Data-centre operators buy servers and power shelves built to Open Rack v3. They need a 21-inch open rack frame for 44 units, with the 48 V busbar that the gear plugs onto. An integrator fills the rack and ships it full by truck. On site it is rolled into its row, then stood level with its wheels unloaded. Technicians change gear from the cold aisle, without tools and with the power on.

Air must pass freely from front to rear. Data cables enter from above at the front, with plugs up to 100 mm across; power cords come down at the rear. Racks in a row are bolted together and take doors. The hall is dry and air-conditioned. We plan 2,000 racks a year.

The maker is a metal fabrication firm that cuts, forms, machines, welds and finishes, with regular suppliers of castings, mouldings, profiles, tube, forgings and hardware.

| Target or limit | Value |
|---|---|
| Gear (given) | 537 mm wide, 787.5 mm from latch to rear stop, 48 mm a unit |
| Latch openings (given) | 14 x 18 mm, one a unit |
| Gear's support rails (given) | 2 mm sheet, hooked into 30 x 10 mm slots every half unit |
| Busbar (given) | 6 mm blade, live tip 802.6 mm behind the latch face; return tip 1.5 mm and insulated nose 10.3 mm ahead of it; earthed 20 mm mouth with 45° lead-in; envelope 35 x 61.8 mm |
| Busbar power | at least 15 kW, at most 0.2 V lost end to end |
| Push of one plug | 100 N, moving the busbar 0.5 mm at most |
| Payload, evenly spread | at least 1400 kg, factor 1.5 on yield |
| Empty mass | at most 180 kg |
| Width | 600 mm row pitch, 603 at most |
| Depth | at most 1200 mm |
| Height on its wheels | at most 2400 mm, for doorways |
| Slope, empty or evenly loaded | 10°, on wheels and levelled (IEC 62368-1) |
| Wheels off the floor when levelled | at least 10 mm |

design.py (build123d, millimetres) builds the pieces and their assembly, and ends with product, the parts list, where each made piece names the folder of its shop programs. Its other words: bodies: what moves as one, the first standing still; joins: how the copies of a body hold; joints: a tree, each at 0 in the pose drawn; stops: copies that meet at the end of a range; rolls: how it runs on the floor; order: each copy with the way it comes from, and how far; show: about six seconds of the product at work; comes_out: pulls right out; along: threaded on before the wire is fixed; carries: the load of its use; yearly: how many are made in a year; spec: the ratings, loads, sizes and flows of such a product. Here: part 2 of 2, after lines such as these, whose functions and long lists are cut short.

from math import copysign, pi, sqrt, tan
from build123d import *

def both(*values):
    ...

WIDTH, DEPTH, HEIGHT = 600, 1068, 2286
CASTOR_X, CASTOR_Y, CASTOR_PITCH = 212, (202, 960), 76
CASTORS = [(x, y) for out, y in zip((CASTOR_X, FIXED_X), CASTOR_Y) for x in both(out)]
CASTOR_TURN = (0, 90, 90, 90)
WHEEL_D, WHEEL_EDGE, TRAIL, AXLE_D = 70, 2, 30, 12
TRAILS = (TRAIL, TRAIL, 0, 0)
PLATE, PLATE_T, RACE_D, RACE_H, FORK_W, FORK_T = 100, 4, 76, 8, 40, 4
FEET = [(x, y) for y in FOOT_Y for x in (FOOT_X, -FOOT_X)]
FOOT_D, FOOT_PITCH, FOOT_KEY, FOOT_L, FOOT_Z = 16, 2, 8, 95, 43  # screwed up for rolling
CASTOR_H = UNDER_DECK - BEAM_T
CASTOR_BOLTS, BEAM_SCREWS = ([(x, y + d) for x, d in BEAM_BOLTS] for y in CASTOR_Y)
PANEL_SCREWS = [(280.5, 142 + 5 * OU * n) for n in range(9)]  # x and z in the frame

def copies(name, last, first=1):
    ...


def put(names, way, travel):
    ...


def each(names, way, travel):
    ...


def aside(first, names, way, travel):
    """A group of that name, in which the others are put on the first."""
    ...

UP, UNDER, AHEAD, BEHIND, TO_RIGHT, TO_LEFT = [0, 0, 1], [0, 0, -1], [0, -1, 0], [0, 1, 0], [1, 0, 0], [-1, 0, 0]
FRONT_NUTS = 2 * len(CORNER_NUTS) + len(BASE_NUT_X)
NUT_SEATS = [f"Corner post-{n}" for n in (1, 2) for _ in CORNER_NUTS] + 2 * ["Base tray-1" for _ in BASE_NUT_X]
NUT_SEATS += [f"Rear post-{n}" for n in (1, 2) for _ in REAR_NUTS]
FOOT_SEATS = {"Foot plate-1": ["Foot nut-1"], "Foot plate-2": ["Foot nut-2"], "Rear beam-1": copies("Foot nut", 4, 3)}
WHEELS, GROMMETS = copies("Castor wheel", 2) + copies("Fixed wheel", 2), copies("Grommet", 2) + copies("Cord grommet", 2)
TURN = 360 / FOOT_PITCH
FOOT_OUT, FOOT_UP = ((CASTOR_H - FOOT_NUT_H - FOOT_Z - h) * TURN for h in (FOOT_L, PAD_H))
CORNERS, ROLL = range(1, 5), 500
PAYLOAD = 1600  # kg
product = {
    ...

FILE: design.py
    "joins": [  # the welds are MIG stitches, made in a jig before the powder coat
        *[[nut, seat, "weld"] for seat, nuts in FOOT_SEATS.items() for nut in nuts],
        *[[beam, "Base tray-1", "weld"] for beam in ("Castor beam-1", "Rear beam-1")],
        *[[f"{name}-{n}", "Base tray-1", "weld"] for n in (1, 2)
          for name in ("Foot plate", "Base member", "Corner post", "Front post", "Rear post", "Latch rail", "Stop rail", "Cable panel")],
        *[[f"{name}-{n}", "Canopy-1", "weld"] for n in (1, 2) for name in ("Corner post", "Front post", "Rear post", "Header")],
        *[[f"{a}-{n}", f"{b}-{n}", "weld"] for n in (1, 2) for a, b in (
            ("Latch rail", "Front post"), ("Stop rail", "Rear post"), ("Cable panel", "Corner post"), ("Busbar stay", "Stop rail"), ("Busbar stay", "Rear post"))],
        *[[a, f"{b}-{n}", "weld"] for n in (1, 2) for a, b in (
            ("Castor beam-1", "Foot plate"), ("Header-1", "Latch rail"), ("Header-1", "Front post"), ("Header-2", "Stop rail"), ("Header-2", "Rear post"))],
        ["Brace tube-1", "Brace tube-2", "weld"],
        ["ESD point-1", "Corner post-1", "weld"],
        *[[nut, "Base tray-1", "press"] for nut in copies("Clinch nut", 2)],  # clinched: the sheet flows into the nut's groove
        *[[nut, "Header-2", "press"] for nut in copies("Clinch nut", 6, 3)],
        *[[grommet, "Canopy-1", "snap"] for grommet in GROMMETS],  # the rubber bead is pushed through
        *[[f"Rivet nut-{n}", seat, "crimp"] for n, seat in enumerate(NUT_SEATS, 1)],
        *[[strip, f"Latch rail-{n}", "glue"] for n in (1, 2) for strip in copies("OU strip", 2 * n, 2 * n - 1)],  # self-adhesive
    ],
    "joints": [
        *[{"name": f"swivel {n}", "type": "hinge", "on": "frame", "moves": f"fork {n}", "at": [x, y, CASTOR_H - PLATE_T - RACE_H], "axis": UP}
          for n, (x, y) in zip((1, 2), CASTORS)],
        *[{"name": f"axle {n}", "type": "hinge", "on": f"fork {n}" if trail else "frame", "moves": f"wheel {n}",
           "at": list(Vector(x, y, WHEEL_D / 2) + Vector(trail, 0).rotate(Axis.Z, turn)), "axis": list(Vector(0, 1).rotate(Axis.Z, turn))}
          for n, (x, y), turn, trail in zip(CORNERS, CASTORS, CASTOR_TURN, TRAILS)],
        *[{"name": f"level {n}", "type": "screw", "on": "frame", "moves": f"foot {n}", "at": [x, y, CASTOR_H], "axis": UP, "pitch": FOOT_PITCH,
           "range": [FOOT_OUT, FOOT_UP], "comes_out": True} for n, (x, y) in zip(CORNERS, FEET)],
    ],
    "stops": [{"joint": f"level {n}", "at": FOOT_UP, "between": [f"Levelling foot-{n}", f"Foot nut-{n}"]} for n in CORNERS],
    "rolls": {"along": AHEAD, "wheels": [[f"axle {n}", wheel] for n, wheel in zip(CORNERS, WHEELS)]},
    "order": [
        {"put": ["Base tray-1"]},
        put(copies("Clinch nut", 2), UNDER, 50),
        *[step for seat, nuts in FOOT_SEATS.items() for step in (aside(seat, nuts, UNDER, 60), put([f"@{seat}"], UNDER, 60))],
        put(["Castor beam-1"] + copies("Base member", 2), UNDER, 60),
        *[step for n, way in ((1, TO_LEFT), (2, TO_RIGHT)) for post, rail in (("Front post", "Latch rail"), ("Rear post", "Stop rail"))
          for step in (aside(f"{post}-{n}", [f"{rail}-{n}"], way, 40), put([f"@{post}-{n}"], UP, 50))],

        put(copies("Cable panel", 2), AHEAD, 200),
        put(copies("Corner post", 2), AHEAD, 100),
        put(["ESD point-1"], AHEAD, 20),
        put(copies("Busbar stay", 2), UP, 1150),
        aside("Header-2", copies("Clinch nut", 6, 3), UP, 70),
        put(["@Header-2"], UP, 80),
        put(["Header-1"], UP, 80),
        put(["Canopy-1"], UP, 60),  # the weldment is now whole, and is coated
        put(copies("Rivet nut", FRONT_NUTS), AHEAD, 20),
        put(copies("Rivet nut", len(NUT_SEATS), FRONT_NUTS + 1), BEHIND, 20),
        *[{"put": copies("Panel screw", (n + 1) * len(PANEL_SCREWS), n * len(PANEL_SCREWS) + 1), "path": [[0, -20, 0], [-x, 0, 0]]} for n, x in enumerate(both(40))],

        put(GROMMETS, UP, 20),
        put(copies("Base screw", 8) + copies("Member screw", 8) + copies("Beam screw", 8), UP, 40),
        *[put([f"Castor {part}-{n}" for part in ("plate", "fork", "wheel")], UNDER, 50) for n in (1, 2)],
        *[put([f"Fixed {part}-{n}" for part in ("castor", "wheel")], UNDER, 50) for n in (1, 2)],
        put(copies("Castor screw", 8), UNDER, 90),
        *[{"put": [f"Lock nut-{n}"], "path": [[0, 0, -16], [copysign(12, x - x0), copysign(12, y - y0), 0], [0, 0, -80]]}  # round the wheels
          for n, (x, y) in enumerate(CASTOR_BOLTS, 1) for x0, y0 in CASTORS if abs(x - x0) + abs(y - y0) == CASTOR_PITCH],
        put(copies("Lock nut", 16, 9), UNDER, 40),
        put(copies("Levelling foot", 4), UNDER, 110),
        {"group": "brace", "steps": [{"put": ["Brace tube-1"]}, put(["Brace tube-2"], UP, 60)]},
        *each(copies("OU strip", 2), TO_LEFT, 20),
        *each(copies("OU strip", 4, 3), TO_RIGHT, 20),
        put(["@brace"], AHEAD, 1000),
        *each(["Packer-1", "Packer-3"], BEHIND, 160),
        *each(["Packer-2", "Packer-4"], AHEAD, 100),
        *[put(copies(name, 4 * n, 4 * n - 3), way, 20) for n, way in ((1, TO_LEFT), (2, TO_RIGHT)) for name in ("Brace washer", "Brace screw")],
        {"group": "busbar", "steps": [
            {"put": ["Insulator-1"]},
            put(["Power bar-1"], TO_LEFT, 20), put(["Return bar-1"], TO_RIGHT, 20),
            put(copies("Bush", 8), TO_RIGHT, 20), put(copies("Bush", 16, 9), TO_LEFT, 20),
            put(["End cap-1"], UP, 20), put(["End cap-2"], UNDER, 20),
            put(["Cage half-1"], TO_RIGHT, 30), put(["Cage half-2"], TO_LEFT, 30),
            put(copies("Busbar washer", 8), TO_RIGHT, 20), put(copies("Busbar screw", 8), TO_RIGHT, 40), put(copies("Busbar nut", 8), TO_LEFT, 20),
            put(copies("Busbar bracket", 3), BEHIND, 80), put(copies("Cage washer", 6), BEHIND, 20), put(copies("Cage screw", 6), BEHIND, 20)]},
        put(["@busbar"], BEHIND, 100),  # all three mounts are tightened with the busbar gauged from the latch face
        *[{"put": copies(name, 4), "path": [[0, 0, 40], [0, 60, 0]]} for name in ("Earth washer", "Bracket screw")],
        put(copies("Earth washer", 8, 5), UNDER, 20),
        put(copies("Bracket screw", 6, 5) + copies("Earth screw", 2), UNDER, 20),
    ],
    "show": [{"move": {"swivel 1": 90}, "seconds": 1},
             {"move": {"roll": ROLL, "axle 1": -ROLL * 360 / (pi * WHEEL_D)}, "seconds": 2},
             {"move": {f"level {n}": -FOOT_Z * TURN for n in CORNERS}, "seconds": 3}],
    "carries": [{"on": copies(rail, 2), "newtons": PAYLOAD * 9.81 / 2} for rail in ("Latch rail", "Stop rail")],  # front and rear halves, which act together
    "spec": {"size": [WIDTH, DEPTH, HEIGHT], "grams": 150000, "rated_kg": PAYLOAD,
             "mates": [["Latch rail-1", "open rack frame"], ["Power bar-1", "ORv3 48 V busbar"]],
             "amps": {"Power bar-1": 360, "Return bar-1": 360}, "live": {"Power bar-1": 54}},
}
